Hand-over note: parcel sorting lifts, national postal operator

The operator is re-equipping its sorting centres and buys by open tender: a four-year framework for 4,000 motors a year. Each motor drives a belt lift that carries parcels between levels. They want a low-inertia AC servo motor with a holding brake and an absolute position sensor.

**Ratings.** 3.5 kW at 3,500 rpm on their 460 V servo drives; 10.7 Nm at continuous stall, 23.2 Nm peak, 4,000 rpm top speed. Rotor inertia with brake is 0.0013 kg m² at most, because the cycles are short.

**Holding.** With power off the shaft must hold 25 Nm and turn no more than half a degree. The brake supply is 24 V DC and can sag by 10 %.

**Fit.** The tender asks for standard interfaces, so that any bidder's motor can replace another's:
- IEC FF165 mounting: 130 j6 pilot, four 12 mm holes on a 165 mm circle
- shaft end 28 j6 by 60 mm, 8 by 7 mm key, M10 end thread
- their existing M23 cables: one for power and brake, one 17-pole for feedback (sine/cosine, 1,024 periods, plus serial data). Cables leave toward the shaft end or the rear, depending on the site.

**Room.** 80 mm from the shaft axis to each side and below, 130 mm above, 340 mm behind the mounting face, cable plugs not counted. One fitter lifts it, so 16 kg at most.

**Duty.** The belt pulls 1,200 N sideways at the middle of the shaft end. Bearings must last 20,000 hours at 3,500 rpm. The halls reach 40 °C and are full of paper dust, but dry: IP50. The motor bolts to a metal plate about 300 mm square.

**Service.** Their own technicians must be able to change the position sensor without drawing the rotor.

**Price.** We can win at about 950 euros a motor, delivered. Processes and suppliers are open.

**Design reasoning**

**1. What the lift asks of the shaft**

3.5 kW at 3,500 rpm is 9.5 Nm, so the 10.7 Nm at stall sizes the winding and the 23.2 Nm peak sizes the joints. The belt's 1,200 N acts 30 mm in front of the mounting face and sizes the bearings. The brake must hold 25 Nm hot and still release at 21.6 V.

**2. A slim rotor**

Torque grows with rotor diameter squared times length, and inertia with the fourth power of diameter. I choose a 70 mm stator bore and a 50.75 mm stack of 145 sheets. Stall torque then asks for 27 kPa of shear at the bore.

Inertia: magnets and core 0.00067, shaft 0.00023, brake hub and disc 0.00015, balance rings 0.00004, together about 0.0011 kg m². A shorter rotor for an 85 mm bore would raise the first item by (85/70)², to 0.0010, and the total to 0.0014. That fails.

Sixteen NdFeB segments, 4 mm thick, make eight poles in two rows. The rear row is turned 7.5°, half a cogging period. Peak torque loads the bond by 23.2 Nm / 30 mm over 8,400 mm², or 0.09 MPa. A 0.3 mm glass band backs it up. The rotor is 68.6 mm across, which leaves a 0.7 mm air gap.

**3. Order along the shaft**

From the front: fixed bearing, rotor, brake, rear bearing, sensor. With the sensor ahead of the brake, changing it would mean stripping the brake. At the tail it sits under a cover with four screws.

**4. A body in three pieces**

- A one-piece casting would need draft: 224 mm at 1.5° is 5.9 mm a side, to be machined away.
- Milling the body from solid starts with a 12 kg block for a 2.4 kg piece, which the price rules out.
- A steel body would add about 4.5 kg and break the 16 kg limit.

So the housing is a sawn 6063-T6 extrusion, closed by A380 die castings. A die at an assumed 40,000 euros, spread over 16,000 motors, adds 2.50 euros each. The 24 mm corner reliefs let the mounting bolts in from behind.

**5. Holding a steel stator in hot aluminium**

The housing is shrunk on with 0.2 mm of interference and loses 0.0015 mm per kelvin. At 110 °C about 0.07 mm is left, which I estimate holds 300 Nm against the 23.2 Nm peak. With tolerances the cold fit lies between 0.16 and 0.31 mm. The nominal fit lets go near 155 °C, the loosest pair near 128 °C; above that only the epoxy holds, and its grip has to be worked out before release.

**6. Winding**

Twelve teeth carry one coil each: 52 turns of 1.12 mm wire, four coils in series a phase. At 8.3 A the hot copper loses 3 × 8.3² × 0.57 × 1.43 ≈ 170 W. I estimate 10.9 Nm at 8.3 A and 23.7 Nm at 20 A. Liners of aramid-polyimide laminate, PPS wedges and PPS end insulators separate copper from steel, and epoxy carries the heat to the housing. One thermistor a phase warns the drive. Polyester liners would have no margin: their usual limit is 130 °C, which I expect in the winding, and the thermistors trip only at 155 °C. The laminate is rated for 180 °C.

**7. Bearings**

Bearing centres lie 20.5 and 224.5 mm behind the mounting face. The front bearing carries 1,200 × 254.5 / 204 = 1,500 N, the rear one 300 N. A 6306, rated about 28 kN, gives (28/1.5)³ million turns, about 31,000 h. A 6206 at 19.5 kN would reach only some 10,500 h.

The front bearing is fixed both ways, so the shaft end keeps its place. The rear 6205 slides under a wave spring, since the aluminium body outgrows the shaft by about 0.2 mm when hot. Shaft bending is 1,200 N × 40 mm on the 28.6 mm ring groove, or 21 MPa, and 23 MPa at the middle of the bearing. With a notch factor of 4 the groove sees 84 MPa; C45 bears about 250 MPa in rotating bending.

**8. A brake that still lets go when hot**

A permanent-magnet brake has no play, but its coil must cancel the magnet within a current window, and copper gains 43 % in resistance by 130 °C. I use springs and a plain 24 V coil.

- Six springs at 53 N/mm, pressed 4.3 mm, give 1,370 N.
- Two friction faces at 39 mm mean radius and a friction value of 0.28 hold 30 Nm.
- The coil's pull at 21.6 V, hot, is an estimated 1,900 N across the 0.2 mm gap.
- Spacer, disc and armature tolerances keep that gap between 0.15 and 0.25 mm.
- The spacers are stainless steel, so they don't bridge the gap magnetically.
- Play is 0.1 mm at the hub's 24 mm radius and 0.15 mm at the spacers' 52.5 mm: 24 minutes of arc.

**9. Sensor, leads and connectors**

The bought encoder seats on a taper in the shaft's tail under one M4 screw; two M3 screws hold its coupling. Phase leads pass the brake in the 8 mm between it and the housing. They end in a keyed socket on the shield, as do the brake and thermistor pairs. Thermistor leads have their own window on the other side. Two bought M23 receptacles swivel through 180°, from shaft end to rear. Their wires have slack, so the cover can be held aside.

**Making**

- Housing: extruded, sawn, bored, tapped, powder coated.
- Flange, shield, cover: die-cast, machined on their seats; shield and cover coated.
- Stator and rotor sheets: progressive dies, phosphate coated.
- Wedges, end insulators: injection moulded. Liners: die-cut, creased, folded.
- Gasket and label: steel-rule die.
- Shaft: turned, milled, ground. Balance rings and spacers: turned.
- Brake body: turned, milled, ground. Armature and counter plate: laser-cut and ground; the armature is also milled.
- Disc: press-moulded, faced, broached. Hub: turned, broached, hobbed.
- Bought: bearings, encoder, connectors, magnets, wire, springs, rings, seals, screws. The brake springs are coiled to our drawing.

**Assembly**

1. Bond the stator sheets, insulate, wind, add wedges and thermistors.
2. Shrink the housing on and pot the winding.
3. Build the rotor and balance it. Fit the front bearing in the flange and the flange on the shaft.
4. Insert the rotor and screw the flange down. Fit the brake hub.
5. Build the brake with its disc centred and screw it to the shield.
6. Pass the sockets through the shield. Fit the shield, turning the shaft until the hub finds the disc's teeth.
7. Fit the rear bearing, spring, shim and ring; then sockets and encoder.
8. Connect the cover's plugs and the earth lug, and close the cover.

For a sensor change, only the cover and the encoder's own cap, screws and plug come off. The new encoder is then aligned to the winding.

**Check against the brief**

- Power, torque, speed: to be tested. The torque estimates lie only 2 % above the ratings. Any shortfall in torque asks for more sheets and longer magnets.
- Inertia: 0.0011 kg m² by calculation; to be tested.
- Holding 25 Nm: 29.6 Nm calculated at the widest new gap; friction to be tested.
- Half a degree: 0.4° of play on nominal sizes, plus about 0.04° of twist from 25 Nm over 190 mm of 30 mm shaft; the tolerances of teeth, notches and keys must fit in the 0.06° left; to be tested with real teeth.
- Release at 21.6 V: to be tested. From about 0.35 mm of gap a hot brake may not let go, and wear can't be adjusted out. This brake is for holding, not for routine stops. How many emergency stops that wear allows has to be calculated and put to the operator, or the gap made adjustable.
- Mounting and shaft end: met. 130 j6 pilot, four 12 mm holes on 165 mm; shaft 28 j6 by 60 mm, 8 by 7 mm key, M10 thread.
- Cables: met for connector size, the 17 feedback poles, 1,024 periods and both directions; the power insert, the pin assignment and the serial protocol are to be checked against their cables and drives.
- Room: met. 72 mm to the side with the label, 71.5 below (limit 80), 113.5 above (130); 302 mm behind (340) with the connectors turned to the rear, 284 otherwise.
- Mass: met. 13.8 kg of 16 by my sum of pieces; to be confirmed by weighing.
- Bearing life: 31,000 h in fatigue, against 20,000. Grease life at an estimated 110 to 125 °C is to be derived from the maker's data, then tested; if short, another grease is needed.
- 40 °C halls: to be tested. I expect about 130 °C in the winding and 110 °C at the encoder, whose maker must confirm that it bears this. The thermistors trip at 155 °C, 25 K below the rating of the slot liners. These guard against shock, so they must be tested hot before release.
- IP50: to be tested. The front bearing's own seal is the only barrier at the shaft.
- Sensor change: met for access, with the rotor in place; aligning the encoder on their drives still needs a procedure.
- Price: not costed; it must be before the bid. Extrusion, die castings and bought encoder and connectors serve it.

design.py (build123d, millimetres) builds the pieces and their assembly, and ends with product, the parts list, where each made piece names the folder of its shop programs. Its other words: bodies: what moves as one, the first standing still; joins: how the copies of a body hold; joints: a tree, each at 0 in the pose drawn; after: joints that move first; holds_by: the pair that keeps a setting, or hand, or load; flexible: thin and springy; stops: copies that meet at the end of a range; springs: their two ends; cables: drawn only; order: each copy with the way it comes from, and how far; show: about six seconds of the product at work; stands: false if it is held, hung or bolted down; mounted: what a wall, door or bench holds; in_place: wound, tied or threaded where it sits; yearly: how many are made in a year; spec: the ratings, loads, sizes and flows of such a product; drives: what moves each axis; tools: tool points with their payload; tolerances: datums, sizes and fits that matter, by piece. Part 1 of 3:

FILE: design.py
"""Low-inertia AC servo motor, 3.5 kW, 460 V, with holding brake and absolute encoder.

Round pieces are drawn about their own Z, which points to the rear of the motor, with Y up.
A station (..._AT) is a distance behind the mounting face.
"""
from math import acos, atan2, cos, degrees, lcm, radians, sin, sqrt, tan

from build123d import *


# ---------------------------------------------------------------- frame
SQUARE = 143
HALF = SQUARE / 2
DRAFT = 1.5
SKIM = 0.4  # stock on the machined faces of the die castings and of the friction disc
LEAD_IN = 0.5
PITCH = {3: 0.5, 4: 0.7, 5: 0.8, 10: 1.5}  # ISO 261 coarse threads
CLEAR = {3: 3.4, 4: 4.5, 5: 5.5}  # ISO 273 clearance holes
FRAME_SCREW = (41.5, 64)  # eight M5, a pair beside each corner
DOWEL_XY, DOWEL_D, DOWEL_L, DOWEL_OUT = (0, -68.5), 3, 10, 4  # clocks the flange
REAR_DOWEL_XY = (FRAME_SCREW[1], -FRAME_SCREW[0])  # clocks the shield, outside the cover's gasket
SPIGOT_D, SPIGOT_L, SPIGOT_PLAY = 131, 11, 0.07
CORD, CORD_GROOVE_D, CORD_GROOVE_W, CORD_GROOVE_AT = 2, 128, 2.8, 3.5  # O-rings on both spigots
CORD_LEAD_IN = (0.8, 2.2)  # wide, long

# ---------------------------------------------------------------- front flange
FLANGE_T, EAR_R = 14, 13
BOLT_CIRCLE, BOLT_HOLE_D = 165, 12  # IEC 60072 FF165
PILOT_D, PILOT_H, PILOT_BAND = 130, 3.1, [-0.011, 0.014]  # IEC 60072 FF165, j6
NOTCH_DEPTH, NOTCH_R, NOTCH_LIP_R = 8, 6, 3
POCKET_R, POCKET_FLOOR, POCKET_FILLET = 59, 32, 1.5
NOSE_R, HUB_R, HUB_CONE = 40, 43.5, (4, 8)
RIB_W, PAD_D, PAD_CIRCLE_R, PAD_ANGLE = 12, 7, 57, 9
EJECTOR_D, EJECTOR_DEPTH = 5, 0.4  # a pin's mark on each pad
CUP_R, CUP_END = 63, 35.5
RIB_CORE_CORNERS, RIB_CORE_DEPTH = [(40, 4.2, 2.5), (52.5, 4.2, 2), (55, 9.5, 1.5), (59.5, 9.5, 1.5)], 35
# A core behind the rim keeps its wall even; it stays inside the housing's end face, which shuts it.
BACK_CORE_R, BACK_CORE_DEPTH, DOWEL_LAND = 66.2, 8, 5.5
BACK_CORE_SIDE, BACK_CORE_TOP = [(69.2, 17.5, 3), (63, 27, 3), (63, 31.5, 3)], (25.3, 69.2, 2)
BACK_CORE_END = [(56.2, 38.3, 7.8), (56.2, 46.4, 2.5), (46.4, 46.4, 7.1)]
FRONT_BEARING, FRONT_BEARING_AT = (30, 72, 19), 11  # 6306: bore, outside, width
FRONT_LANDS, FRONT_BALL_D = (43, 61), 12.3  # where its seals meet the rings
FRONT_SHOULDER_D = 63
FRONT_SEAT_D = FRONT_BEARING[1] + 0.03  # H7: the outer ring is bonded in with retaining compound
# The bevelled ring springs outward along the groove's sloping flank until it clamps the bearing on its shoulder; it takes up 0.17 either way.
BORE_RING_D, BORE_RING_T, BEVEL_W, BEVEL_ANGLE, BORE_GROOVE_D, BORE_GROOVE_UNDER = 75, 2.5, 2, 15, 76.5, 0.3

# ---------------------------------------------------------------- housing
HOUSING_L = 224
RELIEF, RELIEF_R, EDGE_R = 47.5, 6, 3
GROOVE_FROM, GROOVE_ROOT, GROOVE_TO, GROOVE_DEPTH = 17, 28, 34.5, 7.5
HOUSING_BORE, STATOR_SHOULDER_L = 128, 6  # as extruded
VOID_CORNERS = [(12, 68.5, 1.5), (36, 58, 1.5), (36, 68.5, 1.5)]  # keep the top and bottom walls even
# The bore gains 0.0015 a kelvin on the stack: at 110 C it still grips by 0.07 and holds 300 Nm, and it lets go only at 155 C.
SHRINK_FIT, STATOR_RELIEF = 0.2, 1.4
STATOR_SEAT_BAND, STATOR_BAND = [-0.04, 0], [-0.04, 0.07]  # of the bore and of the sheets in it
FRAME_THREAD_L = 16
LABEL = (80, 28, 0.25)

# ---------------------------------------------------------------- rear shield
SHIELD_AT, SHIELD_T = FLANGE_T + HOUSING_L, 5
SHIELD_RING_R = 61.5
SHIELD_HUB_D, SHIELD_HUB_L = 64, 25.5
REAR_BEARING, REAR_BEARING_AT, REAR_LANDS, REAR_BALL_D = (25, 52, 15), 217, (34, 44), 7.9  # 6205
REAR_SEAT_D = REAR_BEARING[1] + 0.02  # G6: the outer ring slides under the wave spring
WAVE_D, WAVE_W, WAVE_T, WAVE_H, WAVE_FREE, WAVES = 51, 3.4, 0.5, 3, 4.5, 4
SHIM_BORE, SHIM_T = 42, 1  # DIN 988, behind the wave spring
REAR_RING_T, REAR_GROOVE_D, REAR_GROOVE_W = 2, 55, 2.15  # DIN 472 for a 52 bore
REAR_RING_AT = REAR_BEARING_AT + REAR_BEARING[2] + WAVE_H + SHIM_T
REAR_GROOVE_END = REAR_RING_AT + REAR_RING_T - SHIELD_AT
SHIELD_THREAD_L = {3: 6, 4: 9.5}
POST_D, POST_H, POST_WELL_D, POST_FLOOR, POST_START = 15, 22, 9.6, 6, 30  # carry the brake
DOWEL_POST_ANGLE = 330  # a fourth post takes the brake's dowel
SHIELD_RIB_W, SHIELD_TIE_W = 4.5, 9
WINDOW_Y, WINDOW = 47.5, (48, 14)  # passes the phase and brake leads with their sockets
SENSOR_WINDOW_XY, SENSOR_WINDOW = (-20, -44), (20, 20)  # the thermistors' leads keep to the other side
GROMMET_T, GROMMET_LIP = 1.2, 1.5
LUG_T, LOCK_WASHER_T = 0.8, 0.5  # on the earth screw
EARTH_XY, BOSS_D, BOSS_H, BOSS_LEAD = (31, 30), 8.5, 8, (2.9, 9)

# ---------------------------------------------------------------- rear cover
GASKET_T, GASKET_GAP, GASKET_W = 1, 0.8, 4.5
COVER_AT = SHIELD_AT + SHIELD_T + GASKET_GAP
COVER_L, COVER_EDGE_R = 40, 2
COVER_WALL, COVER_FLOOR_R, TOWER_LEAD_D = 3, 0.8, 3.9
SEAT_HALF, SEAT_WALL, LOBE_HALF, LOBE_R, SLOPE = 36.5, 5, 37, 6, 98  # the sloping faces lie on x + y = SLOPE
TOWER_CIRCLE_R, TOWER_D, TOWER_WELL_D, TOWER_FLOOR = 58.5, 13, 8, 5
PEG_D, PEG_SEAT_D, PEG_SEAT_DEPTH = 8, 8.2, 1.5  # the towers' pilots in the shield
PORT_D = 20
SEAT_RIB_W, SEAT_RIB_DEPTH, SEAT_THREAD_L = 6, 7.8, 5.3  # ribs under the seat keep the connectors' threads blind
CLIP_BOSS_XY, CLIP_BOSS_H, CLIP_THREAD_L = (11, 40), 10, 7.5  # a boss on the floor for each cable clip
CLIP_BORE, CLIP_W, CLIP_T, CLIP_REACH = 8, 9.5, 0.8, 11
CLIP_SEAT = COVER_L - COVER_WALL - CLIP_BOSS_H

# ---------------------------------------------------------------- keyed plugs between the motor and the cover
# poles, pitch, height and length of the socket, the side of its lug, and where its key stands
SOCKETS = {"Phase": (3, 6.35, 9, 22, -1, 3), "Brake": (2, 3, 7, 14, 1, 1.5), "Sensor": (2, 3, 7, 14, 1, -1.5)}
SOCKET_PLACES = {"Phase": ((53, 1), 0), "Brake": ((22, -39), 180), "Sensor": ((-50, -3), 0)}  # on the shield's back: peg and turn
SOCKET_WALL, SOCKET_LUG, SOCKET_PEG, PLUG_IN, PLUG_OUT = 1, (7, 2), (2.4, 2), 9, 8

# ---------------------------------------------------------------- M23 connectors
CONNECTOR_X, CONNECTOR_AT, CONNECTOR_RISE = 20, 258.5, 27.5
BASE_SQUARE, BASE_H, BASE_HOLES = 28, 3.5, 22.6
BASE_FRONT_H, BASE_FRONT_L, NECK_FLARE = 9.5, 6.5, 0.9  # the base stands higher under the barrel
NECK_D, NECK_H, SWIVEL_D, WIRE_WAY_D = 24.5, 14, 19, 16
ELBOW_D, ELBOW_FRONT, ELBOW_BACK, ELBOW_W, ELBOW_TOP, ELBOW_BLEND = 25, 19, 14, 19.6, 42, 6.5
BARREL_D, BARREL_BORE, BARREL_L, COLLAR_D, COLLAR_L = 23, 20.4, 24, 26, 5  # the barrel is threaded M23 x 1
BASE_SEAL = (21.5, 1.5)  # bore, cord
INSERT_FLOOR, INSERT_END, PIN_FROM = 9, 22, 3  # from the mouth
MOUTH_SEAL, MOUTH_SEAL_SEAT, SHROUD_BORE, SHROUD_FROM = (17.5, 1.5), 8, 16.4, 6  # bore, cord; round the feedback insert's shroud
POWER_PIN_D, SIGNAL_PIN_D = 2, 1
POWER_PINS = [(5.5, 300), (5.5, 240), (5.5, 0), (5.5, 180)]  # radius, angle: U, V, W, earth
BRAKE_PINS = [(6, 45), (6, 135), (6, 90), (0, 0), (3, 90)]  # +24 V, 0 V, three spare
FEEDBACK_PINS = [(6.2, 90 + 360 / 11 * k) for k in range(11)] + [(3.1, 90 + 72 * k) for k in range(5)] + [(0, 0)]

# ---------------------------------------------------------------- stator
CORE_STEEL = "electrical steel M270-35A"  # stator and rotor
SHEET, SHEETS, STACK_AT = 0.35, 145, 66
STACK_L = SHEET * SHEETS
STACK_END = STACK_AT + STACK_L
STATOR_D, STATOR_BORE, SLOTS = 130, 70, 12
TOOTH_W, TOOTH_TIP, TOOTH_ROOT, SLOT_MOUTH, SLOT_R = 10.5, 37, 57.5, 3.2, 0.8
PEG_HOLE_R, PEG_HOLE_D = 61, 3.1
# The liners cover the teeth's tips up to the mouth and stand out of both ends; a wedge laps over both lips, and its blade parts the slot's two phases.
LINER_T, LINER_LIP, LINER_OUT = 0.3, 3, 3.5
WEDGE_T, WEDGE_LAP, WEDGE_OUT, BLADE_T, BLADE_PLAY, WEDGE_DRAFT = 0.8, 2.1, 12, 1.4, 0.2, 0.6
INSULATOR_D, INSULATOR_BORE, INSULATOR_T = 126, 70.6, 2.5
SADDLE_H, SADDLE_R = 5, 1.5  # carries the wire round each end of a tooth, clear of the liner's edge
GUARD_H, INNER_GUARD, OUTER_GUARD = 10, (1.4, 14), (2, 20)
# The three pegs are oval: they centre and clock the insulator by their length, and leave its shrinkage free along the radius.
INSULATOR_PEG, INSULATOR_PEG_H = (3, 1.8), 3
# A needle of 2.5 runs in the lane between two coils. The turns lie in four layers, and their copper takes 47 % of a coil's 108 mm2.
COIL_GAP, COIL_END, TURNS, WIRE_D = 3, 6, 52, 1.12
COIL_FROM, COIL_TO = TOOTH_TIP + LINER_T + WEDGE_T, TOOTH_ROOT - LINER_T
COIL_TOP = STACK_END + SADDLE_H + COIL_END
POTTING_OUT = (13.5, 19.5)  # the resin's front and rear face, from the stack
# One thermistor a phase, on the three coils at the star point, each in a sleeve of reinforced insulation.
SENSOR, SENSOR_R, SENSOR_TEETH, SLEEVE_T, SLEEVE_L = (4, 9, 2), 53, (150, 180, 210), 0.6, 20
LEAD_D, BRAKE_WIRE_D, SIGNAL_WIRE_D, SENSOR_WIRE_D, LINK_D = 2.4, 1.3, 0.9, 1.5, 1.5  # over their insulation
LOOP_AT, LOOP_R, LOOP_TOP = 262, 10, 15  # the encoder wires' service loop
LINK_R, LINK_RISE, LEAD_WAY_R = (40.5, 43.5, 46.5), 5, 62

# ---------------------------------------------------------------- rotor
SHAFT_D, SHAFT_OUT, SHAFT_BAND = 28, 60, [-0.004, 0.009]  # IEC 60072 shaft end 28 j6 x 60
SHAFT_EDGES = (1, 0.3, 0.3, 0.5, 0.3, 0.3, 0.5, 0.5)  # the chamfers of each step: small where its face is a shoulder
KEY_W, KEY_H, KEY_DEPTH, KEY_L, KEY_BACK = 8, 7, 4, 40, 1.5  # DIN 6885 A
KEYWAY_W = KEY_W - 0.02  # DIN 6885, P9
END_THREAD_L, END_CONE_D = 22, 12.5  # DIN 332 D, M10
SHAFT_RING_T, SHAFT_GROOVE_D, SHAFT_GROOVE_W = 1.5, 28.6, 1.6  # DIN 471 for a 30 shaft
COLLAR_SHAFT_D, CORE_SEAT_D, WAIST_D, HUB_SEAT_D, TAIL_D = 37, 34, 33, 30, 12
SHAFT_END_AT = 240
TAPER_GAUGE_D, TAPER_GAUGE_IN, TAPER_SMALL_D, TAPER_DEPTH, TAPER = 6.5, 3.4, 5.5, 7.4, 1 / 3  # DIN ISO 3040 encoder seat
TAPER_THREAD_L = 10
PRESS_FIT, BEARING_FIT = 0.06, 0.01  # under the core; k5 under the bearings
CORE_BAND = [-0.04, 0.03]  # of the sheets' bore
CORE_D, POLES, CORE_HOLE_R, CORE_HOLE_D, PIP_H = 60, 8, 22.5, 6.5, 0.8
MAGNET_T, MAGNET_ARC, MAGNET_L, BAND_T = 4, 40, 25.2, 0.3
# The rear half of the core, with its row of magnets, is turned by half a cogging period: under 0.1 Nm of cogging is left, from peak to peak.
SKEW, SKEW_FROM = 180 / lcm(SLOTS, POLES), SHEETS // 2
BALANCE_D, BALANCE_T = 64, 5
BALANCE_FIT = 0.1  # tighter than the core, since the aluminium grows away from the shaft when hot

# ---------------------------------------------------------------- brake
BRAKE_D, BRAKE_BORE, BRAKE_L, BRAKE_RECESS = 115, 42, 30, 4
BRAKE_AT = SHIELD_AT - POST_H - BRAKE_L
BRAKE_SCREW_R, BRAKE_THREAD_L, SPACER_START = 52.5, 11.5, 90
COIL_GROOVE, COIL_DEPTH, BRAKE_LEAD_D = (35, 47), 20, 5  # radii
SPRINGS, SPRING_CIRCLE_R, SPRING_POCKET_D = 6, 28, 10.5
# Six springs give 1,370 N: 30 Nm at a friction value of 0.28. The coil pulls 1,900 N across the gap, at 130 C and 21.6 V.
SPRING_D, SPRING_WIRE, SPRING_COILS, SPRING_FITTED, SPRING_FREE = 10, 2, 6, 21, 25.3
AIR_GAP, ARMATURE_T, DISC_T, PLATE_T = 0.2, 6, 6, 4.5
DISC_D, DISC_DRAFT, PLATE_D, PLATE_BORE, PLATE_LUG_R = 94, 0.7, 99, 68, 6
SPACER_D, SPACER_BORE, SPACER_PLAY, SPACER_EDGE = 9, 5.1, 0.15, 0.3
SPACER_L = AIR_GAP + ARMATURE_T + DISC_T
SPACER_BAND, DISC_BAND, ARMATURE_BAND = 0.02, 0.02, 0.01  # plus or minus: they keep the air gap between 0.15 and 0.25
ARMATURE_AT = BRAKE_AT - AIR_GAP - ARMATURE_T
DISC_AT = ARMATURE_AT - DISC_T
PLATE_AT = DISC_AT - PLATE_T
HUB_L, HUB_EDGE, HUB_LEAD_IN, HUB_PLAY, HUB_KEY_L, HUB_KEYWAY = 20, 0.5, 1.2, 0.02, 18, 3.3
HUB_OVER, HUB_RECESS_D, HUB_RECESS_DEPTH = 2.2, 53, 3  # the hub runs right through the disc, into a recess of the armature
HUB_AT = ARMATURE_AT + HUB_OVER - HUB_L
# Teeth and notches together let the braked shaft turn 24 minutes of arc.
MODULE, TEETH, BACKLASH, DISC_BACKLASH = 1.5, 32, 0.05, 0.05  # off the hub's teeth, off the disc's
DISC_BORE = MODULE * (TEETH - 1.5)

# ---------------------------------------------------------------- encoder, measured from the tip of its taper
ENCODER_AT = SHAFT_END_AT - TAPER_GAUGE_IN - (TAPER_GAUGE_D - TAPER_SMALL_D) / TAPER
ENCODER_D, ENCODER_FROM, ENCODER_TO, ENCODER_L = 36.5, 12, 43.7, 45.7
ENCODER_SHAFT_D, ENCODER_NOSE_D, ENCODER_NOSE_FROM, ENCODER_SCREW_SEAT = 8, 23, 8, 33
COUPLING_CIRCLE, COUPLING_SPAN, COUPLING_W, COUPLING_T, COUPLING_FRAME = 60.3, 70, 9, 0.3, 5
PLUG, PLUG_FROM = (13, 9, 4), 37


# ================================================================ sketches and cutters
def polar(r, angle):
    return r * cos(radians(angle)), r * sin(radians(angle))


def turned(point, angle):
    """A corner (x, y) or (x, y, radius) turned about the axis."""
    c, s = polar(1, angle)
    return (point[0] * c - point[1] * s, point[0] * s + point[1] * c, *point[2:])


def mirrored(quarter):
    """The four quarters of an outline that is symmetric about X and Y."""
    upper = quarter + [(-x, y, r) for x, y, r in reversed(quarter)]
    return upper + [(x, -y, r) for x, y, r in reversed(upper)]


def outline(corners, plane=Plane.XY):
    """A sketch through corners (x, y) or (x, y, radius)."""
    points = [c[:2] for c in corners]
    area = sum(a[0] * b[1] - a[1] * b[0] for a, b in zip(points, points[1:] + points[:1]))
    with BuildSketch(plane) as sketch:
        Polygon(*(points if area > 0 else points[::-1]), align=None)
        for radius in sorted({c[2] for c in corners if len(c) > 2 and c[2]}):
            spots = [Vector(*c[:2]) for c in corners if len(c) > 2 and c[2] == radius]
            fillet([v for v in sketch.vertices() if any((Vector(v) - s).length < 1e-4 for s in spots)], radius)
    return sketch.sketch


def section(corners):
    """Half a section through the axis, from corners (r, z), to be revolved."""
    return outline(corners, Plane.XZ)


def ring_section(inner_d, outer_d, z0, z1, edge=0.0):
    """The section of a ring, with its four edges chamfered."""
    a, b = inner_d / 2, outer_d / 2
    if not edge:
        return section([(a, z0), (b, z0), (b, z1), (a, z1)])
    return section([(a + edge, z0), (b - edge, z0), (b, z0 + edge), (b, z1 - edge), (b - edge, z1), (a + edge, z1), (a, z1 - edge), (a, z0 + edge)])


def lean(height, angle=DRAFT):
    return height * tan(radians(angle))


def drill_depth(d, thread_length):
    return thread_length + 2 * PITCH[d]


def drilled(d, depth):
    """A blind hole from z = 0 downward, with the point of a 140 degree drill."""
    with BuildPart() as hole:
        revolve(section([(0, 0), (d / 2, 0), (d / 2, -depth), (0, -depth - lean(d / 2, 20))]), Axis.Z)
    return hole.part


def tapped(d, length):
    """A blind tapped hole from z = 0 downward."""
    with BuildPart() as hole:
        add(drilled(d - PITCH[d], drill_depth(d, length)))
        Cylinder(d / 2, length, align=(Align.CENTER, Align.CENTER, Align.MAX))
    return hole.part


def from_front(z):
    """A work plane on a face that looks toward the shaft end."""
    return Plane((0, 0, z), x_dir=(1, 0, 0), z_dir=(0, 0, -1))


def frame_screws():
    a, b = FRAME_SCREW
    return [(sx * x, sy * y) for x, y in ((a, b), (b, a)) for sx in (1, -1) for sy in (1, -1)]


def shield_screws():
    return frame_screws()[:4]


def bolt_holes():
    return [polar(BOLT_CIRCLE / 2, 45 + 90 * k) for k in range(4)]


def brake_posts():
    return [polar(BRAKE_SCREW_R, POST_START + 120 * k) for k in range(3)]


def brake_dowel():
    return polar(BRAKE_SCREW_R, DOWEL_POST_ANGLE)


def brake_spacers():
    return [polar(BRAKE_SCREW_R, SPACER_START + 120 * k) for k in range(3)]


def brake_springs():
    return [polar(SPRING_CIRCLE_R, 360 / SPRINGS * k) for k in range(SPRINGS)]


def cover_towers():
    return [polar(TOWER_CIRCLE_R, 45 + 90 * k) for k in range(4)]


def coupling_screws():
    return [(COUPLING_CIRCLE / 2, 0), (-COUPLING_CIRCLE / 2, 0)]


def clip_bosses():
    return [(side * CLIP_BOSS_XY[0], CLIP_BOSS_XY[1]) for side in (1, -1)]


def socket_width(kind):
    poles, pitch, *_ = SOCKETS[kind]
    return poles * pitch + 2 * SOCKET_WALL


def socket_lug(kind):
    """The screw hole in a socket's lug, from its peg."""
    return SOCKETS[kind][4] * (socket_width(kind) + SOCKET_LUG[0]) / 2, 0


def on_socket(kind, point):
    """Where a point of a socket lies on the shield."""
    (x, y), angle = SOCKET_PLACES[kind]
    u, v = turned(point, angle)
    return x + u, y + v


def socket_pegs():
    return [on_socket(kind, (0, 0)) for kind in SOCKETS]


def socket_screws():
    return [on_socket(kind, socket_lug(kind)) for kind in SOCKETS]


def base_screws():
    return [(sx * BASE_HOLES / 2, sy * BASE_HOLES / 2) for sx in (1, -1) for sy in (1, -1)]


def spigot_profile(face, way):
    """The turned outside of a spigot with its O-ring groove, from the joint face to the tip."""
    r, groove = (SPIGOT_D - SPIGOT_PLAY) / 2, CORD_GROOVE_D / 2
    steps = [(r, 0), (r, CORD_GROOVE_AT), (groove, CORD_GROOVE_AT), (groove, CORD_GROOVE_AT + CORD_GROOVE_W), (r, CORD_GROOVE_AT + CORD_GROOVE_W),
             (r, SPIGOT_L - 2 * LEAD_IN), (r - 4 * LEAD_IN, SPIGOT_L + 2 * LEAD_IN)]
    return [(x, face + way * z) for x, z in steps]


# ================================================================ frame
def flange_face_corners(half):
    """The mounting face: a square with four ears, notched for the heads of the eight screws."""
    x, y = FRAME_SCREW
    slope = x + y - NOTCH_R * sqrt(2)
    side = x + NOTCH_R
    eighth = [(half, slope - half, 1), (slope - side, side, NOTCH_R), (half, side, NOTCH_LIP_R)]
    return mirrored(eighth + [(half, half, EAR_R - HALF + half)] + [(b, a, r) for a, b, r in reversed(eighth)])


def flange_pocket():
    """The top one of the four pockets between hub, pilot and ribs."""
    top = -PILOT_H - SKIM
    depth = POCKET_FLOOR - top
    with BuildPart() as pocket:
        with BuildSketch(Plane.XY.offset(top)) as mouth:
            Circle(POCKET_R)
            Circle(NOSE_R, mode=Mode.SUBTRACT)
            for angle in (45, 135):
                Rectangle(SQUARE, RIB_W, rotation=angle, mode=Mode.SUBTRACT)
            with Locations(polar(PAD_CIRCLE_R, 45 + PAD_ANGLE), polar(PAD_CIRCLE_R, 135 - PAD_ANGLE)):
                Circle(PAD_D / 2, mode=Mode.SUBTRACT)
            add(mouth.faces().sort_by(Axis.Y)[-1], mode=Mode.REPLACE)
            fillet(mouth.vertices().filter_by(lambda v: Vector(v.X, v.Y).length > HUB_R), POCKET_FILLET)
        extrude(amount=depth)
        draft(pocket.faces().filter_by(lambda f: abs(f.normal_at().Z) < 0.1), Plane.XY.offset(top), DRAFT)
        foot = HUB_R + lean(POCKET_FLOOR - HUB_CONE[1])
        revolve(section([(NOSE_R - 1, HUB_CONE[0] - 1), (HUB_R, HUB_CONE[1], POCKET_FILLET), (foot, POCKET_FLOOR), (NOSE_R - 1, POCKET_FLOOR)]), Axis.Z, mode=Mode.SUBTRACT)
    return pocket.part


def flange_casting():
    joint, top = FLANGE_T + SKIM, -PILOT_H - SKIM
    seat, shoulder = FRONT_BEARING[1] / 2 - SKIM, FRONT_BEARING_AT + FRONT_BEARING[2] - SKIM
    spigot, tip = SPIGOT_D / 2 + SKIM, FLANGE_T + SPIGOT_L
    with BuildPart() as casting:
        with BuildSketch(Plane.XY.offset(joint)):
            RectangleRounded(SQUARE, SQUARE, EAR_R)
        extrude(amount=NOTCH_DEPTH - joint, taper=DRAFT)
        extrude(outline(flange_face_corners(HALF - lean(joint - NOTCH_DEPTH)), Plane.XY.offset(NOTCH_DEPTH)), amount=-NOTCH_DEPTH - SKIM, taper=DRAFT)
        # pilot in front; spigot and cup behind
        revolve(section([(0, top), (PILOT_D / 2 + SKIM, top), (PILOT_D / 2 + SKIM + lean(PILOT_H), -SKIM), (spigot + lean(SPIGOT_L), joint), (spigot, tip),
                         (CUP_R, tip, 0.8), (CUP_R - lean(CUP_END - tip), CUP_END, 2), (0, CUP_END)]), Axis.Z)
        # cored bearing seat
        revolve(section([(0, top), (seat, top), (seat - lean(shoulder - top, 1), shoulder, 1), (FRONT_SHOULDER_D / 2 - 1, shoulder),
                         (FRONT_SHOULDER_D / 2 - SKIM, CUP_END), (0, CUP_END)]), Axis.Z, mode=Mode.SUBTRACT)
        with PolarLocations(0, 4):
            add(flange_pocket(), mode=Mode.SUBTRACT)
        # the ribs are cored from behind
        with BuildSketch(Plane.XY.offset(CUP_END)):
            with PolarLocations(0, 4, 45):
                add(outline(RIB_CORE_CORNERS + [(x, -y, r) for x, y, r in reversed(RIB_CORE_CORNERS)]))
        extrude(amount=-RIB_CORE_DEPTH, taper=DRAFT, mode=Mode.SUBTRACT)
        fillet(casting.edges().filter_by_position(Axis.Z, CUP_END - RIB_CORE_DEPTH - 0.1, CUP_END - RIB_CORE_DEPTH + 0.1), 0.5)
        with BuildSketch(Plane.XY.offset(joint)):
            add(outline(mirrored(BACK_CORE_SIDE + BACK_CORE_END + [(y, x, r) for x, y, r in BACK_CORE_END[-2::-1]] + [BACK_CORE_TOP])))
            Circle(BACK_CORE_R, mode=Mode.SUBTRACT)
            with Locations(DOWEL_XY):
                Rectangle(DOWEL_LAND, 2 * DOWEL_LAND, mode=Mode.SUBTRACT)
        extrude(amount=-BACK_CORE_DEPTH, taper=1, mode=Mode.SUBTRACT)
        with Locations(*[(*polar(PAD_CIRCLE_R, 45 + 90 * k + side * PAD_ANGLE), top) for k in range(4) for side in (1, -1)]):
            Cylinder(EJECTOR_D / 2, SKIM + EJECTOR_DEPTH, align=(Align.CENTER, Align.CENTER, Align.MIN), mode=Mode.SUBTRACT)
        with Locations(*[(x, y, -SKIM) for x, y in bolt_holes()]):
            Cone(BOLT_HOLE_D / 2 - SKIM, BOLT_HOLE_D / 2 - SKIM - lean(FLANGE_T, 2.5), joint + SKIM, align=(Align.CENTER, Align.CENTER, Align.MIN), mode=Mode.SUBTRACT)
    return casting.part


def ring_bevel(r):
    """The point at r on the cone where the bevelled ring meets its groove."""
    return r, FRONT_BEARING_AT - BORE_RING_T + lean(r - BORE_RING_D / 2 + BEVEL_W, BEVEL_ANGLE)


def make_front_flange():
    seat, pilot, shoulder = FRONT_SEAT_D / 2, PILOT_D / 2, FRONT_BEARING_AT + FRONT_BEARING[2]
    floor, flank = BORE_GROOVE_D / 2, FRONT_BEARING_AT + BORE_GROOVE_UNDER
    spigot = spigot_profile(FLANGE_T, 1)
    with BuildPart() as flange:
        add(flange_casting())
        # mounting face, pilot, bearing seat and ring groove, turned in one holding
        revolve(section([(0, -10), (SQUARE, -10), (SQUARE, 0), (pilot, 0), (pilot, LEAD_IN - PILOT_H), (pilot - LEAD_IN, -PILOT_H), (seat + LEAD_IN, -PILOT_H),
                         (seat, LEAD_IN - PILOT_H), ring_bevel(seat), ring_bevel(floor), (floor, flank), (seat, flank),
                         (seat, shoulder), (FRONT_SHOULDER_D / 2, shoulder), (FRONT_SHOULDER_D / 2, CUP_END), (0, CUP_END)]), Axis.Z, mode=Mode.SUBTRACT)
        # joint face and spigot
        revolve(section([(SQUARE, FLANGE_T), *spigot, (SQUARE, spigot[-1][1])]), Axis.Z, mode=Mode.SUBTRACT)
        with Locations(*bolt_holes()):
            Hole(BOLT_HOLE_D / 2)
        with BuildSketch(Plane.XY.offset(NOTCH_DEPTH)):
            with Locations(*frame_screws()):
                Circle(CLEAR[5] / 2)
        extrude(amount=FLANGE_T, mode=Mode.SUBTRACT)
        with Locations((*DOWEL_XY, FLANGE_T)):
            add(drilled(DOWEL_D + 0.1, DOWEL_OUT + 0.5), mode=Mode.SUBTRACT)
    return flange.part


def shield_corners():
    return mirrored([(HALF, RELIEF, EDGE_R), (RELIEF, RELIEF, RELIEF_R), (RELIEF, HALF, EDGE_R)])


def housing_corners():
    groove = [(HALF, GROOVE_FROM, 1), (HALF - GROOVE_DEPTH, GROOVE_ROOT, 2), (HALF, GROOVE_TO, 1)]
    return mirrored(groove + shield_corners()[:3])


def housing_bore_front():
    """Spigot seat, stator seat and the stator's shoulder, from the front face inward."""
    seat, stator, start = SPIGOT_D / 2, (STATOR_D - SHRINK_FIT) / 2, STACK_AT - FLANGE_T
    end = start + STACK_L
    return [(seat + CORD_LEAD_IN[0], 0), (seat, CORD_LEAD_IN[1]), (seat, start - 3), (stator, start - 1), (stator, end - STATOR_RELIEF), (seat, end - STATOR_RELIEF), (seat, end), (HOUSING_BORE / 2, end)]


def housing_bore_rear():
    seat, shoulder = SPIGOT_D / 2, STACK_AT + STACK_L + STATOR_SHOULDER_L - FLANGE_T
    return [(seat + CORD_LEAD_IN[0], HOUSING_L), (seat, HOUSING_L - CORD_LEAD_IN[1]), (seat, shoulder + 1.5), (HOUSING_BORE / 2, shoulder)]


def housing_voids():
    return [[(sx * x, sy * y, r) for x, y, r in VOID_CORNERS] for sx in (1, -1) for sy in (1, -1)]


def make_housing():
    with BuildPart() as housing:
        extrude(outline(housing_corners()), amount=HOUSING_L)
        for void in housing_voids():
            extrude(outline(void), amount=HOUSING_L, mode=Mode.SUBTRACT)
        revolve(section([(0, 0), *housing_bore_front(), *housing_bore_rear()[::-1], (0, HOUSING_L)]), Axis.Z, mode=Mode.SUBTRACT)
        with Locations(from_front(0)):
            with Locations(*frame_screws()):
                add(tapped(5, FRAME_THREAD_L), mode=Mode.SUBTRACT)
        with Locations(*[(x, y, HOUSING_L) for x, y in shield_screws()]):
            add(tapped(5, FRAME_THREAD_L), mode=Mode.SUBTRACT)
        with Locations(Location((*DOWEL_XY, 0), (180, 0, 0)), Location((*REAR_DOWEL_XY, HOUSING_L))):
            add(drilled(DOWEL_D, DOWEL_L - DOWEL_OUT + 1), mode=Mode.SUBTRACT)
    return housing.part


def label_corners():
    return mirrored([(LABEL[0] / 2, LABEL[1] / 2, 2)])


def make_rating_label():
    with BuildPart() as label:
        extrude(outline(label_corners()), amount=LABEL[2])
    return label.part


def window(length, width):
    with BuildSketch() as opening:
        if length > width:
            SlotOverall(length, width)
        else:
            Circle(width / 2)
    return opening.sketch


def shield_casting():
    joint, back = -SKIM, SHIELD_T + SKIM
    spigot, hub, nose = SPIGOT_D / 2 + SKIM, SHIELD_HUB_D / 2 + SKIM, -SHIELD_HUB_L - SKIM
    seat, posts = REAR_BEARING[1] / 2 - SKIM, brake_posts() + [brake_dowel()]
    with BuildPart() as casting:
        extrude(outline(shield_corners(), Plane.XY.offset(joint)), amount=back - joint, taper=DRAFT)
        # spigot ring and bearing hub, round a floor that is left as cast
        revolve(section([(0, nose), (hub, nose), (hub + lean(SHIELD_HUB_L, 1), joint, 1.5), (SHIELD_RING_R - lean(SPIGOT_L), joint, 1.5), (SHIELD_RING_R, -SPIGOT_L),
                         (spigot, -SPIGOT_L), (spigot + lean(SPIGOT_L), joint), (spigot, 2), (0, 2)]), Axis.Z)
        # ribs from the hub to the three posts, and ties from the posts to the ring
        with BuildSketch(Plane.XY.offset(1)):
            with PolarLocations(hub - 1, 3, POST_START):
                Rectangle(BRAKE_SCREW_R - hub, SHIELD_RIB_W, align=(Align.MIN, Align.CENTER))
            with Locations(*[Location((x, y), degrees(atan2(y, x))) for x, y in posts]):
                Rectangle(SHIELD_RING_R + 2 - BRAKE_SCREW_R, SHIELD_TIE_W, align=(Align.MIN, Align.CENTER))
        extrude(amount=-SPIGOT_L - 1, taper=DRAFT)
        with Locations(*[(x, y, -POST_H - SKIM) for x, y in posts]):
            Cone(POST_D / 2, POST_D / 2 + lean(POST_H + 2), POST_H + 2, align=(Align.CENTER, Align.CENTER, Align.MIN))
        with Locations(*[(x, y, -BOSS_H) for x, y in cover_towers() + [EARTH_XY]]):
            Cone(BOSS_D / 2, BOSS_D / 2 + lean(BOSS_H), BOSS_H, align=(Align.CENTER, Align.CENTER, Align.MIN))
        # cored: bearing seat, screw wells and the windows for the leads
        revolve(section([(0, nose), (seat, nose), (seat - lean(back - nose, 1), back), (0, back)]), Axis.Z, mode=Mode.SUBTRACT)
        with Locations(*[(x, y, back) for x, y in cover_towers() + [EARTH_XY]]):
            Cone(BOSS_LEAD[0] / 2 - lean(BOSS_LEAD[1]), BOSS_LEAD[0] / 2, BOSS_LEAD[1], align=(Align.CENTER, Align.CENTER, Align.MAX), mode=Mode.SUBTRACT)
        well = back + POST_H - POST_FLOOR
        with Locations(*[(x, y, POST_FLOOR - POST_H) for x, y in posts]):
            Cone(POST_WELL_D / 2, POST_WELL_D / 2 + lean(well), well, align=(Align.CENTER, Align.CENTER, Align.MIN), mode=Mode.SUBTRACT)
        with BuildSketch(Plane.XY.offset(back)):
            with Locations((0, WINDOW_Y)):
                add(window(*WINDOW))
            with Locations(SENSOR_WINDOW_XY):
                add(window(*SENSOR_WINDOW))
        extrude(amount=joint - back, taper=2 * DRAFT, mode=Mode.SUBTRACT)
    return casting.part


def make_rear_shield():
    seat, hub = REAR_SEAT_D / 2, (SHIELD_HUB_D - SPIGOT_PLAY) / 2
    spigot = spigot_profile(0, -1)
    with BuildPart() as shield:
        add(shield_casting())
        # rear face and lead-in; then, in one holding, bearing seat, ring groove, brake pilot, posts, spigot and joint face
        revolve(ring_section(REAR_BEARING[1] / 2, REAR_GROOVE_D, REAR_GROOVE_END - REAR_GROOVE_W, REAR_GROOVE_END), Axis.Z, mode=Mode.SUBTRACT)
        revolve(section([(0, 10), (SQUARE, 10), (SQUARE, SHIELD_T), (seat + LEAD_IN, SHIELD_T), (seat, SHIELD_T - 2 * LEAD_IN),
                         (seat, 2 * LEAD_IN - SHIELD_HUB_L), (seat + LEAD_IN, -SHIELD_HUB_L), (hub - LEAD_IN, -SHIELD_HUB_L), (hub, LEAD_IN - SHIELD_HUB_L),
                         (hub, -POST_H), (SQUARE, -POST_H), (SQUARE, -30), (0, -30)]), Axis.Z, mode=Mode.SUBTRACT)
        revolve(section([(SQUARE, 0), *spigot, (SQUARE, spigot[-1][1])]), Axis.Z, mode=Mode.SUBTRACT)
        with Locations(*shield_screws(), *brake_posts()):
            Hole(CLEAR[5] / 2)
        with Locations(REAR_DOWEL_XY, brake_dowel()):
            Hole((DOWEL_D + 0.1) / 2)
        with Locations(*socket_screws()):
            Hole(3 / 2)
        with Locations(*socket_pegs()):
            Hole((SOCKET_PEG[0] + 0.1) / 2)
        with Locations(*[(x, y, SHIELD_T) for x, y in cover_towers()]):
            Hole(PEG_SEAT_D / 2, PEG_SEAT_DEPTH)
        with Locations(*[(x, y, SHIELD_T) for x, y in cover_towers() + [EARTH_XY]]):
            add(tapped(4, SHIELD_THREAD_L[4]), mode=Mode.SUBTRACT)
        with Locations(*[(x, y, SHIELD_T) for x, y in coupling_screws()]):
            add(tapped(3, SHIELD_THREAD_L[3]), mode=Mode.SUBTRACT)
    return shield.part


def cover_corners(inset=0.0, top=HALF, seat_r=2.0):
    """The cover's mouth: connector seat on top, sloping shoulders, a lobe on each side and below."""
    slope, side, lobe, seat = SLOPE - inset * sqrt(2), HALF - inset, LOBE_HALF - inset, SEAT_HALF - inset
    lobe_r, neck_r = LOBE_R - inset, 1 + inset
    right = [(seat, -side, lobe_r), (seat, seat - slope, neck_r), (slope - lobe, -lobe, neck_r), (side, -lobe, lobe_r),
             (side, lobe, lobe_r), (slope - lobe, lobe, neck_r), (seat, slope - seat, neck_r), (seat, top, seat_r)]
    return right + [(-x, y, r) for x, y, r in reversed(right)]


def cover_casting():
    rim, peg = -SKIM, GASKET_GAP + PEG_SEAT_DEPTH
    length = COVER_L - rim
    with BuildPart() as casting:
        extrude(outline(cover_corners(top=HALF + SKIM + lean(length), seat_r=3.5), Plane.XY.offset(rim)), amount=length, taper=DRAFT)
        fillet(casting.edges().group_by(Axis.Z)[-1], COVER_EDGE_R)
        extrude(outline(cover_corners(COVER_WALL, HALF - SEAT_WALL), Plane.XY.offset(rim)), amount=length - COVER_WALL, taper=DRAFT, mode=Mode.SUBTRACT)
        fillet(casting.edges().filter_by_position(Axis.Z, COVER_L - COVER_WALL - 0.1, COVER_L - COVER_WALL + 0.1), COVER_FLOOR_R)
        with BuildSketch(Plane.XY.offset(rim)):
            with Locations(*{(x + u, HALF - SEAT_RIB_DEPTH) for x, _ in connector_ports() for u, _ in base_screws()}):
                RectangleRounded(SEAT_RIB_W, SEAT_WALL, 1.5, align=(Align.CENTER, Align.MIN))
        extrude(amount=length - COVER_WALL + 0.3, taper=-DRAFT)
        # four screw towers, each tied to its sloping wall
        with BuildSketch(Plane.XY.offset(COVER_L - 1)):
            with PolarLocations(TOWER_CIRCLE_R, 4, 45):
                Circle(TOWER_D / 2 + lean(length))
                Rectangle(TOWER_D / 2 + COVER_WALL, TOWER_D + 2 * lean(length), align=(Align.MIN, Align.CENTER))
        extrude(amount=1 - length, taper=DRAFT)
        with Locations(*[(x, y, -peg - SKIM) for x, y in cover_towers()]):
            Cone(PEG_D / 2 + SKIM, PEG_D / 2 + SKIM + lean(peg), peg, align=(Align.CENTER, Align.CENTER, Align.MIN))
        well = COVER_L - TOWER_FLOOR
        with Locations(*[(x, y, TOWER_FLOOR) for x, y in cover_towers()]):
            Cone(TOWER_WELL_D / 2, TOWER_WELL_D / 2 + lean(well), well, align=(Align.CENTER, Align.CENTER, Align.MIN), mode=Mode.SUBTRACT)
            Cone(TOWER_LEAD_D / 2 - lean(TOWER_FLOOR, 2 * DRAFT), TOWER_LEAD_D / 2, TOWER_FLOOR, align=(Align.CENTER, Align.CENTER, Align.MAX), mode=Mode.SUBTRACT)
        with Locations(*[(x, y, CLIP_SEAT) for x, y in clip_bosses()]):
            Cone(BOSS_D / 2, BOSS_D / 2 + lean(CLIP_BOSS_H + 1), CLIP_BOSS_H + 1, align=(Align.CENTER, Align.CENTER, Align.MIN))
            Cone(BOSS_LEAD[0] / 2, BOSS_LEAD[0] / 2 - lean(BOSS_LEAD[1]), BOSS_LEAD[1], align=(Align.CENTER, Align.CENTER, Align.MIN), mode=Mode.SUBTRACT)
    return casting.part


def connector_ports():
    """x and z of the two ports in the cover's seat."""
    return [(side * CONNECTOR_X, CONNECTOR_AT - COVER_AT) for side in (1, -1)]


def make_rear_cover():
    peg = GASKET_GAP + PEG_SEAT_DEPTH
    seat = Plane((0, HALF, 0), x_dir=(1, 0, 0), z_dir=(0, -1, 0))
    with BuildPart() as cover:
        add(cover_casting())
        split(bisect_by=seat)
        split(bisect_by=Plane.XY.offset(-peg))
        with BuildSketch():
            Rectangle(2 * SQUARE, 2 * SQUARE)
            with Locations(*cover_towers()):
                Circle(PEG_D / 2, mode=Mode.SUBTRACT)
        extrude(amount=-peg, mode=Mode.SUBTRACT)
        with Locations(*cover_towers()):
            Hole(CLEAR[4] / 2)
        with BuildSketch(seat):
            with Locations(*connector_ports()):
                Circle(PORT_D / 2)
        extrude(amount=SEAT_RIB_DEPTH + 2, mode=Mode.SUBTRACT)
        with Locations(*[Location((x + u, HALF, z + v), (-90, 0, 0)) for x, z in connector_ports() for u, v in base_screws()]):
            add(tapped(3, SEAT_THREAD_L), mode=Mode.SUBTRACT)
        with Locations(*[Location((x, y, CLIP_SEAT), (180, 0, 0)) for x, y in clip_bosses()]):
            add(tapped(4, CLIP_THREAD_L), mode=Mode.SUBTRACT)
    return cover.part


def gasket_corners():
    """Outside and inside of the cover's gasket; at the slopes it takes in the towers."""
    side, slope = HALF - GASKET_W - 1, (TOWER_CIRCLE_R - TOWER_D / 2 - 1.5) * sqrt(2)
    tip, top = LOBE_HALF - GASKET_W, HALF - SEAT_WALL
    return cover_corners(), mirrored([(side, tip, 2), (slope - tip, tip, 2), (tip, slope - tip, 2), (tip, top, 2)])


def make_cover_gasket():
    outside, inside = gasket_corners()
    with BuildPart() as gasket:
        with BuildSketch():
            add(outline(outside))
            add(outline(inside), mode=Mode.SUBTRACT)
            with Locations(*cover_towers()):
                Circle(PEG_SEAT_D / 2, mode=Mode.SUBTRACT)
        extrude(amount=GASKET_T)
    return gasket.part


# ================================================================ stator: a tooth lies along X
def slot_edge(x, gap):
    """How far a tooth's side reaches at x, if a gap is left to its neighbour."""
    return lean(x, 180 / SLOTS) - gap / 2 / cos(radians(180 / SLOTS))


def across_slot(half):
    """Corners on one side of a slot, up to its middle, with their images on the other side."""
    return half + [turned((x, -y, r), 360 / SLOTS) for x, y, r in reversed(half[:-1])]


def slot_corners():
    mouth = STATOR_BORE / 2 - 3
    return across_slot([(mouth, slot_edge(mouth, SLOT_MOUTH), 0), (TOOTH_TIP, slot_edge(TOOTH_TIP, SLOT_MOUTH), 0.3), (TOOTH_TIP, TOOTH_W / 2, SLOT_R),
                        (TOOTH_ROOT, TOOTH_W / 2, SLOT_R), (TOOTH_ROOT, slot_edge(TOOTH_ROOT, 0), SLOT_R)])


def peg_holes():
    return [polar(PEG_HOLE_R, 60 + 120 * k) for k in range(3)]


def slotted_ring(outside, bore):
    with BuildSketch() as ring:
        Circle(outside / 2)
        Circle(bore / 2, mode=Mode.SUBTRACT)
        with PolarLocations(0, SLOTS):
            add(outline(slot_corners()), mode=Mode.SUBTRACT)
    return ring.sketch


def make_stator_lamination():
    with BuildPart() as sheet:
        extrude(slotted_ring(STATOR_D, STATOR_BORE), amount=SHEET)
        with Locations(*peg_holes()):
            Hole(PEG_HOLE_D / 2)
    return sheet.part


def liner_corners(inset):
    root, side, r = TOOTH_ROOT - inset, TOOTH_W / 2 + inset, SLOT_R - inset
    return across_slot([(TOOTH_TIP + inset, TOOTH_W / 2 + LINER_LIP, 0), (TOOTH_TIP + inset, side, r), (root, side, r), (root, slot_edge(root, 0), r)])


def make_slot_liner():
    with BuildPart() as liner:
        extrude(outline(liner_corners(0) + liner_corners(LINER_T)[::-1]), amount=STACK_L + 2 * LINER_OUT)
    return liner.part


def wedge_corners():
    """One side of the wedge, with X along the middle of the slot: the head from the mouth to its edge, then the blade."""
    lip, edge, middle = TOOTH_TIP + LINER_T, TOOTH_W / 2 + LINER_LIP - WEDGE_LAP, 180 / SLOTS
    head = [turned(corner, -middle) for corner in ((lip, slot_edge(lip, SLOT_MOUTH)), (lip, edge), (COIL_FROM, edge), (COIL_FROM, slot_edge(COIL_FROM, BLADE_T)))]
    tip = COIL_TO / cos(radians(middle)) - BLADE_PLAY
    return head + [(tip, lean(tip - head[-1][0], WEDGE_DRAFT) - BLADE_T / 2)]


def make_slot_wedge():
    """Centred on the stack; its ends are drafted from the head's edge."""
    side, half = wedge_corners(), STACK_L / 2 + WEDGE_OUT
    parting = side[2][0]
    with BuildPart() as wedge:
        extrude(outline(side + [(x, -y) for x, y in reversed(side)]), amount=half, both=True)
        end = [(STATOR_BORE / 2, half - lean(parting - STATOR_BORE / 2)), (parting, half), (STATOR_D / 2, half - lean(STATOR_D / 2 - parting))]
        extrude(outline(end + [(x, -z) for x, z in reversed(end)], Plane.XZ), amount=TOOTH_W, both=True, mode=Mode.INTERSECT)
    return wedge.part


def make_end_insulator():
    side, middle = TOOTH_W / 2, (TOOTH_TIP + TOOTH_ROOT) / 2
    with BuildPart() as saddle:
        extrude(outline([(side, 1), (side, SADDLE_H, SADDLE_R), (-side, SADDLE_H, SADDLE_R), (-side, 1)], Plane.YZ.offset(middle)), amount=TOOTH_ROOT - middle + 0.5, both=True)
    with BuildPart() as insulator:
        extrude(slotted_ring(INSULATOR_D, INSULATOR_BORE), amount=INSULATOR_T)
        # two guards on each tooth keep the coil's end in place
        with BuildSketch(Plane.XY.offset(INSULATOR_T)):
            with PolarLocations(TOOTH_TIP - INNER_GUARD[0] / 2, SLOTS):
                RectangleRounded(*INNER_GUARD, 0.5)
            with PolarLocations(TOOTH_ROOT + OUTER_GUARD[0] / 2, SLOTS):
                RectangleRounded(*OUTER_GUARD, 0.5)
        extrude(amount=GUARD_H, taper=0.6)
        # the saddle between them is cored from below
        with PolarLocations(0, SLOTS):
            add(saddle.part)
        with BuildSketch():
            with PolarLocations(middle, SLOTS):
                RectangleRounded(TOOTH_ROOT - TOOTH_TIP - INSULATOR_T, TOOTH_W - 2 * INSULATOR_T, 1)
        extrude(amount=SADDLE_H - INSULATOR_T, taper=DRAFT, mode=Mode.SUBTRACT)
        with BuildSketch():
            with Locations(*[Location((x, y), degrees(atan2(y, x))) for x, y in peg_holes()]):
                SlotOverall(*INSULATOR_PEG, rotation=90)
        extrude(amount=-INSULATOR_PEG_H, taper=2 * DRAFT)
    return insulator.part


def coil_envelope():
    """The room that the winding of one tooth may take, centred on the stack."""
    with BuildPart() as envelope:
        for x in (COIL_FROM, COIL_TO):
            side = slot_edge(x, COIL_GAP)
            with BuildSketch(Plane.YZ.offset(x)):
                RectangleRounded(2 * side, STACK_L + 2 * (SADDLE_H + COIL_END), side - TOOTH_W / 2 - LINER_T + SADDLE_R)
        loft(ruled=True)
    return envelope.part


def make_coil():
    with BuildPart() as coil:
        add(coil_envelope())
        with BuildSketch(Plane.YZ):
            RectangleRounded(TOOTH_W + 2 * LINER_T, STACK_L + 2 * SADDLE_H, SADDLE_R)
        extrude(amount=STATOR_D, mode=Mode.SUBTRACT)
        fillet(coil.faces().sort_by(Axis.X)[-1].inner_wires()[0].edges(), SLOT_R - LINER_T)
    return coil.part


def make_thermal_sensor():
    with BuildPart() as sensor:
        Box(*SENSOR)
        fillet(sensor.edges().filter_by(Axis.Y), SLEEVE_T)
    return sensor.part

def make_sensor_sleeve():
    with BuildPart() as sleeve:
        with BuildSketch(Plane.XZ):
            RectangleRounded(SENSOR[0] + 2 * SLEEVE_T, SENSOR[2] + 2 * SLEEVE_T, 2 * SLEEVE_T)
            RectangleRounded(SENSOR[0], SENSOR[2], SLEEVE_T, mode=Mode.SUBTRACT)
        extrude(amount=SLEEVE_L / 2, both=True)
    return sleeve.part


def sensor_places():
    return [Location((*polar(SENSOR_R, angle), COIL_TOP + SLEEVE_T + SENSOR[2] / 2), angle) for angle in SENSOR_TEETH]


def make_potting():
    """Resin in the slots and round both ends of the winding, from a mandrel in the bore out to the housing; Z runs from the mounting face."""
    front, rear, bore, seat = STACK_AT - POTTING_OUT[0], STACK_END + POTTING_OUT[1], STATOR_BORE / 2, SPIGOT_D / 2
    wall = [(r, z + FLANGE_T) for r, z in housing_bore_front()[2:] + housing_bore_rear()[:1:-1]]
    insulator, liner, wedge, coil, sleeve = make_end_insulator(), make_slot_liner(), make_slot_wedge(), coil_envelope(), make_sensor_sleeve()
    with BuildPart() as resin:
        revolve(section([(bore, front), (seat, front), *wall, (seat, rear), (bore, rear)]), Axis.Z)
        with BuildSketch(Plane.XY.offset(STACK_AT)):
            add(slotted_ring(SQUARE, STATOR_BORE - 1))
        extrude(amount=STACK_L, mode=Mode.SUBTRACT)
        with Locations(from_front(STACK_AT), (0, 0, STACK_END)):
            add(insulator, mode=Mode.SUBTRACT)
        for piece, z, start in ((liner, STACK_AT - LINER_OUT, 0), (wedge, STACK_AT + STACK_L / 2, 180 / SLOTS), (coil, STACK_AT + STACK_L / 2, 0)):
            with Locations((0, 0, z)), PolarLocations(0, SLOTS, start):
                add(piece, mode=Mode.SUBTRACT)
        with Locations(*sensor_places()):
            add(sleeve, mode=Mode.SUBTRACT)
            Box(SENSOR[0], SLEEVE_L, SENSOR[2], mode=Mode.SUBTRACT)
        add(resin.solids().sort_by(SortBy.VOLUME)[-1], mode=Mode.REPLACE)
    return resin.part


# ================================================================ rotor
def rotor_corners():
    """The core's outline for the die: under each magnet an arc, between each two a pip."""
    r, half = CORE_D / 2, (360 / POLES - MAGNET_ARC) / 2 - 0.3
    x, y = polar(r, half)
    arc = 180 / POLES - half
    pole = [(x, -y, 0), (r + PIP_H, -y, 0.3), (r + PIP_H, y, 0.3), (x, y, 0), (*polar(r / cos(radians(arc)), 180 / POLES), r - 0.01)]
    return [turned(corner, 360 / POLES * (k + 0.5)) for k in range(POLES) for corner in pole]


def make_rotor_lamination():
    with BuildPart() as sheet:
        with BuildSketch():
            Circle(CORE_D / 2)
            # a pip between each two magnets
            with PolarLocations(CORE_D / 2, POLES, 180 / POLES):
                RectangleRounded(2 * PIP_H, 2 * turned(rotor_corners()[3], -180 / POLES)[1], 0.3)
        extrude(amount=SHEET)
        Hole((CORE_SEAT_D - PRESS_FIT) / 2)
        with PolarLocations(CORE_HOLE_R, POLES):
            Hole(CORE_HOLE_D / 2)
    return sheet.part


def make_magnet():
    with BuildPart() as magnet:
        revolve(ring_section(CORE_D, CORE_D + 2 * MAGNET_T, 0, MAGNET_L), Axis.Z, MAGNET_ARC)
    return magnet.part


def make_ring(bore, outside, length, edge=0.0):
    with BuildPart() as ring:
        revolve(ring_section(bore, outside, 0, length, edge), Axis.Z)
    return ring.part


def make_rotor_band():
    return make_ring(CORE_D + 2 * MAGNET_T, CORE_D + 2 * (MAGNET_T + BAND_T), STACK_L)


def make_balance_ring():
    return make_ring(CORE_SEAT_D - BALANCE_FIT, BALANCE_D, BALANCE_T, LEAD_IN)


def shaft_steps():
    """(diameter, from, to) of each step, from the output end."""
    bearing_end, ring = FRONT_BEARING_AT + FRONT_BEARING[2], STACK_AT - BALANCE_T
    core_end, rear_end = STACK_AT + STACK_L + BALANCE_T + 1, REAR_BEARING_AT + REAR_BEARING[2]
    return [(SHAFT_D, -SHAFT_OUT, 0), (FRONT_BEARING[0] + BEARING_FIT, 0, bearing_end), (COLLAR_SHAFT_D, bearing_end, ring), (CORE_SEAT_D, ring, core_end),
            (WAIST_D, core_end, HUB_AT), (HUB_SEAT_D, HUB_AT, REAR_BEARING_AT), (REAR_BEARING[0] + BEARING_FIT, REAR_BEARING_AT, rear_end), (TAIL_D, rear_end, SHAFT_END_AT)]


def shaft_profile():
    """The outside from end to end, with a lead-in on each step."""
    steps, points = shaft_steps(), []
    for k, (d, start, end) in enumerate(steps):
        before = steps[k - 1][0] if k else 0
        after = steps[k + 1][0] if k + 1 < len(steps) else 0
        edge = SHAFT_EDGES[k]
        points += [(d / 2 - edge, start), (d / 2, start + edge)] if d > before else [(d / 2, start)]
        points += [(d / 2, end - edge), (d / 2 - edge, end)] if d > after else [(d / 2, end)]
    return [p for p, q in zip(points, [None] + points) if p != q]


def shaft_grooves():
    """The front groove has its spare width under the bearing, so that the ring lies tight."""
    return [FRONT_BEARING_AT - SHAFT_RING_T, HUB_AT + HUB_L]


def keyways():
    """(shaft diameter, from, to) of the output keyway and the brake hub's."""
    middle = HUB_AT + HUB_L / 2
    return [(SHAFT_D, KEY_BACK - SHAFT_OUT, KEY_BACK + KEY_L - SHAFT_OUT), (HUB_SEAT_D, middle - HUB_KEY_L / 2, middle + HUB_KEY_L / 2)]


def taper_profile():
    """The encoder's seat, from the tail face inward."""
    mouth = TAPER_GAUGE_D + TAPER_GAUGE_IN * TAPER
    return [(mouth / 2 + lean(0.4, 30) - 0.2 * TAPER, SHAFT_END_AT), (mouth / 2 - 0.2 * TAPER, SHAFT_END_AT - 0.4), (TAPER_SMALL_D / 2, ENCODER_AT), (TAPER_SMALL_D / 2, SHAFT_END_AT - TAPER_DEPTH)]


def make_shaft():
    with BuildPart() as shaft:
        revolve(section([(0, -SHAFT_OUT), *shaft_profile(), (0, SHAFT_END_AT)]), Axis.Z)
        for start in shaft_grooves():
            revolve(ring_section(SHAFT_GROOVE_D, COLLAR_SHAFT_D, start, start + SHAFT_GROOVE_W), Axis.Z, mode=Mode.SUBTRACT)
        for d, start, end in keyways():
            with BuildSketch(Plane.YZ.offset(d / 2 - KEY_DEPTH)):
                with Locations((0, (start + end) / 2)):
                    SlotOverall(end - start, KEYWAY_W, rotation=90)
            extrude(amount=KEY_H, mode=Mode.SUBTRACT)
        with Locations(from_front(-SHAFT_OUT)):
            add(tapped(10, END_THREAD_L), mode=Mode.SUBTRACT)
        revolve(section([(0, -SHAFT_OUT), (END_CONE_D / 2, -SHAFT_OUT), (0, lean(END_CONE_D / 2, 60) - SHAFT_OUT)]), Axis.Z, mode=Mode.SUBTRACT)
        revolve(section([(0, SHAFT_END_AT), *taper_profile(), (0, SHAFT_END_AT - TAPER_DEPTH)]), Axis.Z, mode=Mode.SUBTRACT)
        with Locations((0, 0, SHAFT_END_AT - TAPER_DEPTH)):
            add(tapped(4, TAPER_THREAD_L), mode=Mode.SUBTRACT)
    return shaft.part


def make_key(length):
    with BuildPart() as key:
        with BuildSketch(Plane.YZ):
            SlotOverall(length, KEY_W, rotation=90)
        extrude(amount=KEY_H)
        chamfer(key.edges().group_by(Axis.X)[0] + key.edges().group_by(Axis.X)[-1], 0.3)
    return key.part


# ================================================================ brake
def make_brake_body():
    outside, bore, pilot, floor = BRAKE_D / 2, BRAKE_BORE / 2, SHIELD_HUB_D / 2, BRAKE_L - BRAKE_RECESS
    with BuildPart() as body:
        revolve(section([(bore + LEAD_IN, 0), (outside - LEAD_IN, 0), (outside, LEAD_IN), (outside, BRAKE_L - 2 * LEAD_IN), (outside - 2 * LEAD_IN, BRAKE_L),
                         (pilot + LEAD_IN, BRAKE_L), (pilot, BRAKE_L - LEAD_IN), (pilot, floor), (bore, floor), (bore, LEAD_IN)]), Axis.Z)
        revolve(ring_section(2 * COIL_GROOVE[0], 2 * COIL_GROOVE[1], 0, COIL_DEPTH), Axis.Z, mode=Mode.SUBTRACT)
        with Locations(*brake_springs()):
            Hole(SPRING_POCKET_D / 2, SPRING_FITTED - AIR_GAP)
        with Locations((0, sum(COIL_GROOVE) / 2)):
            Hole(BRAKE_LEAD_D / 2)
        with Locations(*[Location((x, y, 0), (180, 0, 0)) for x, y in brake_spacers()], *[Location((x, y, BRAKE_L)) for x, y in brake_posts()]):
            add(tapped(5, BRAKE_THREAD_L), mode=Mode.SUBTRACT)
        with Locations((*brake_dowel(), BRAKE_L)):
            add(drilled(DOWEL_D, DOWEL_L - DOWEL_OUT + 1), mode=Mode.SUBTRACT)
    return body.part


def make_brake_coil():
    return make_ring(2 * COIL_GROOVE[0] + 0.2, 2 * COIL_GROOVE[1] - 0.2, COIL_DEPTH - 1, LEAD_IN)


def make_brake_spring():
    return make_ring(SPRING_D - 2 * SPRING_WIRE, SPRING_D, SPRING_FITTED)
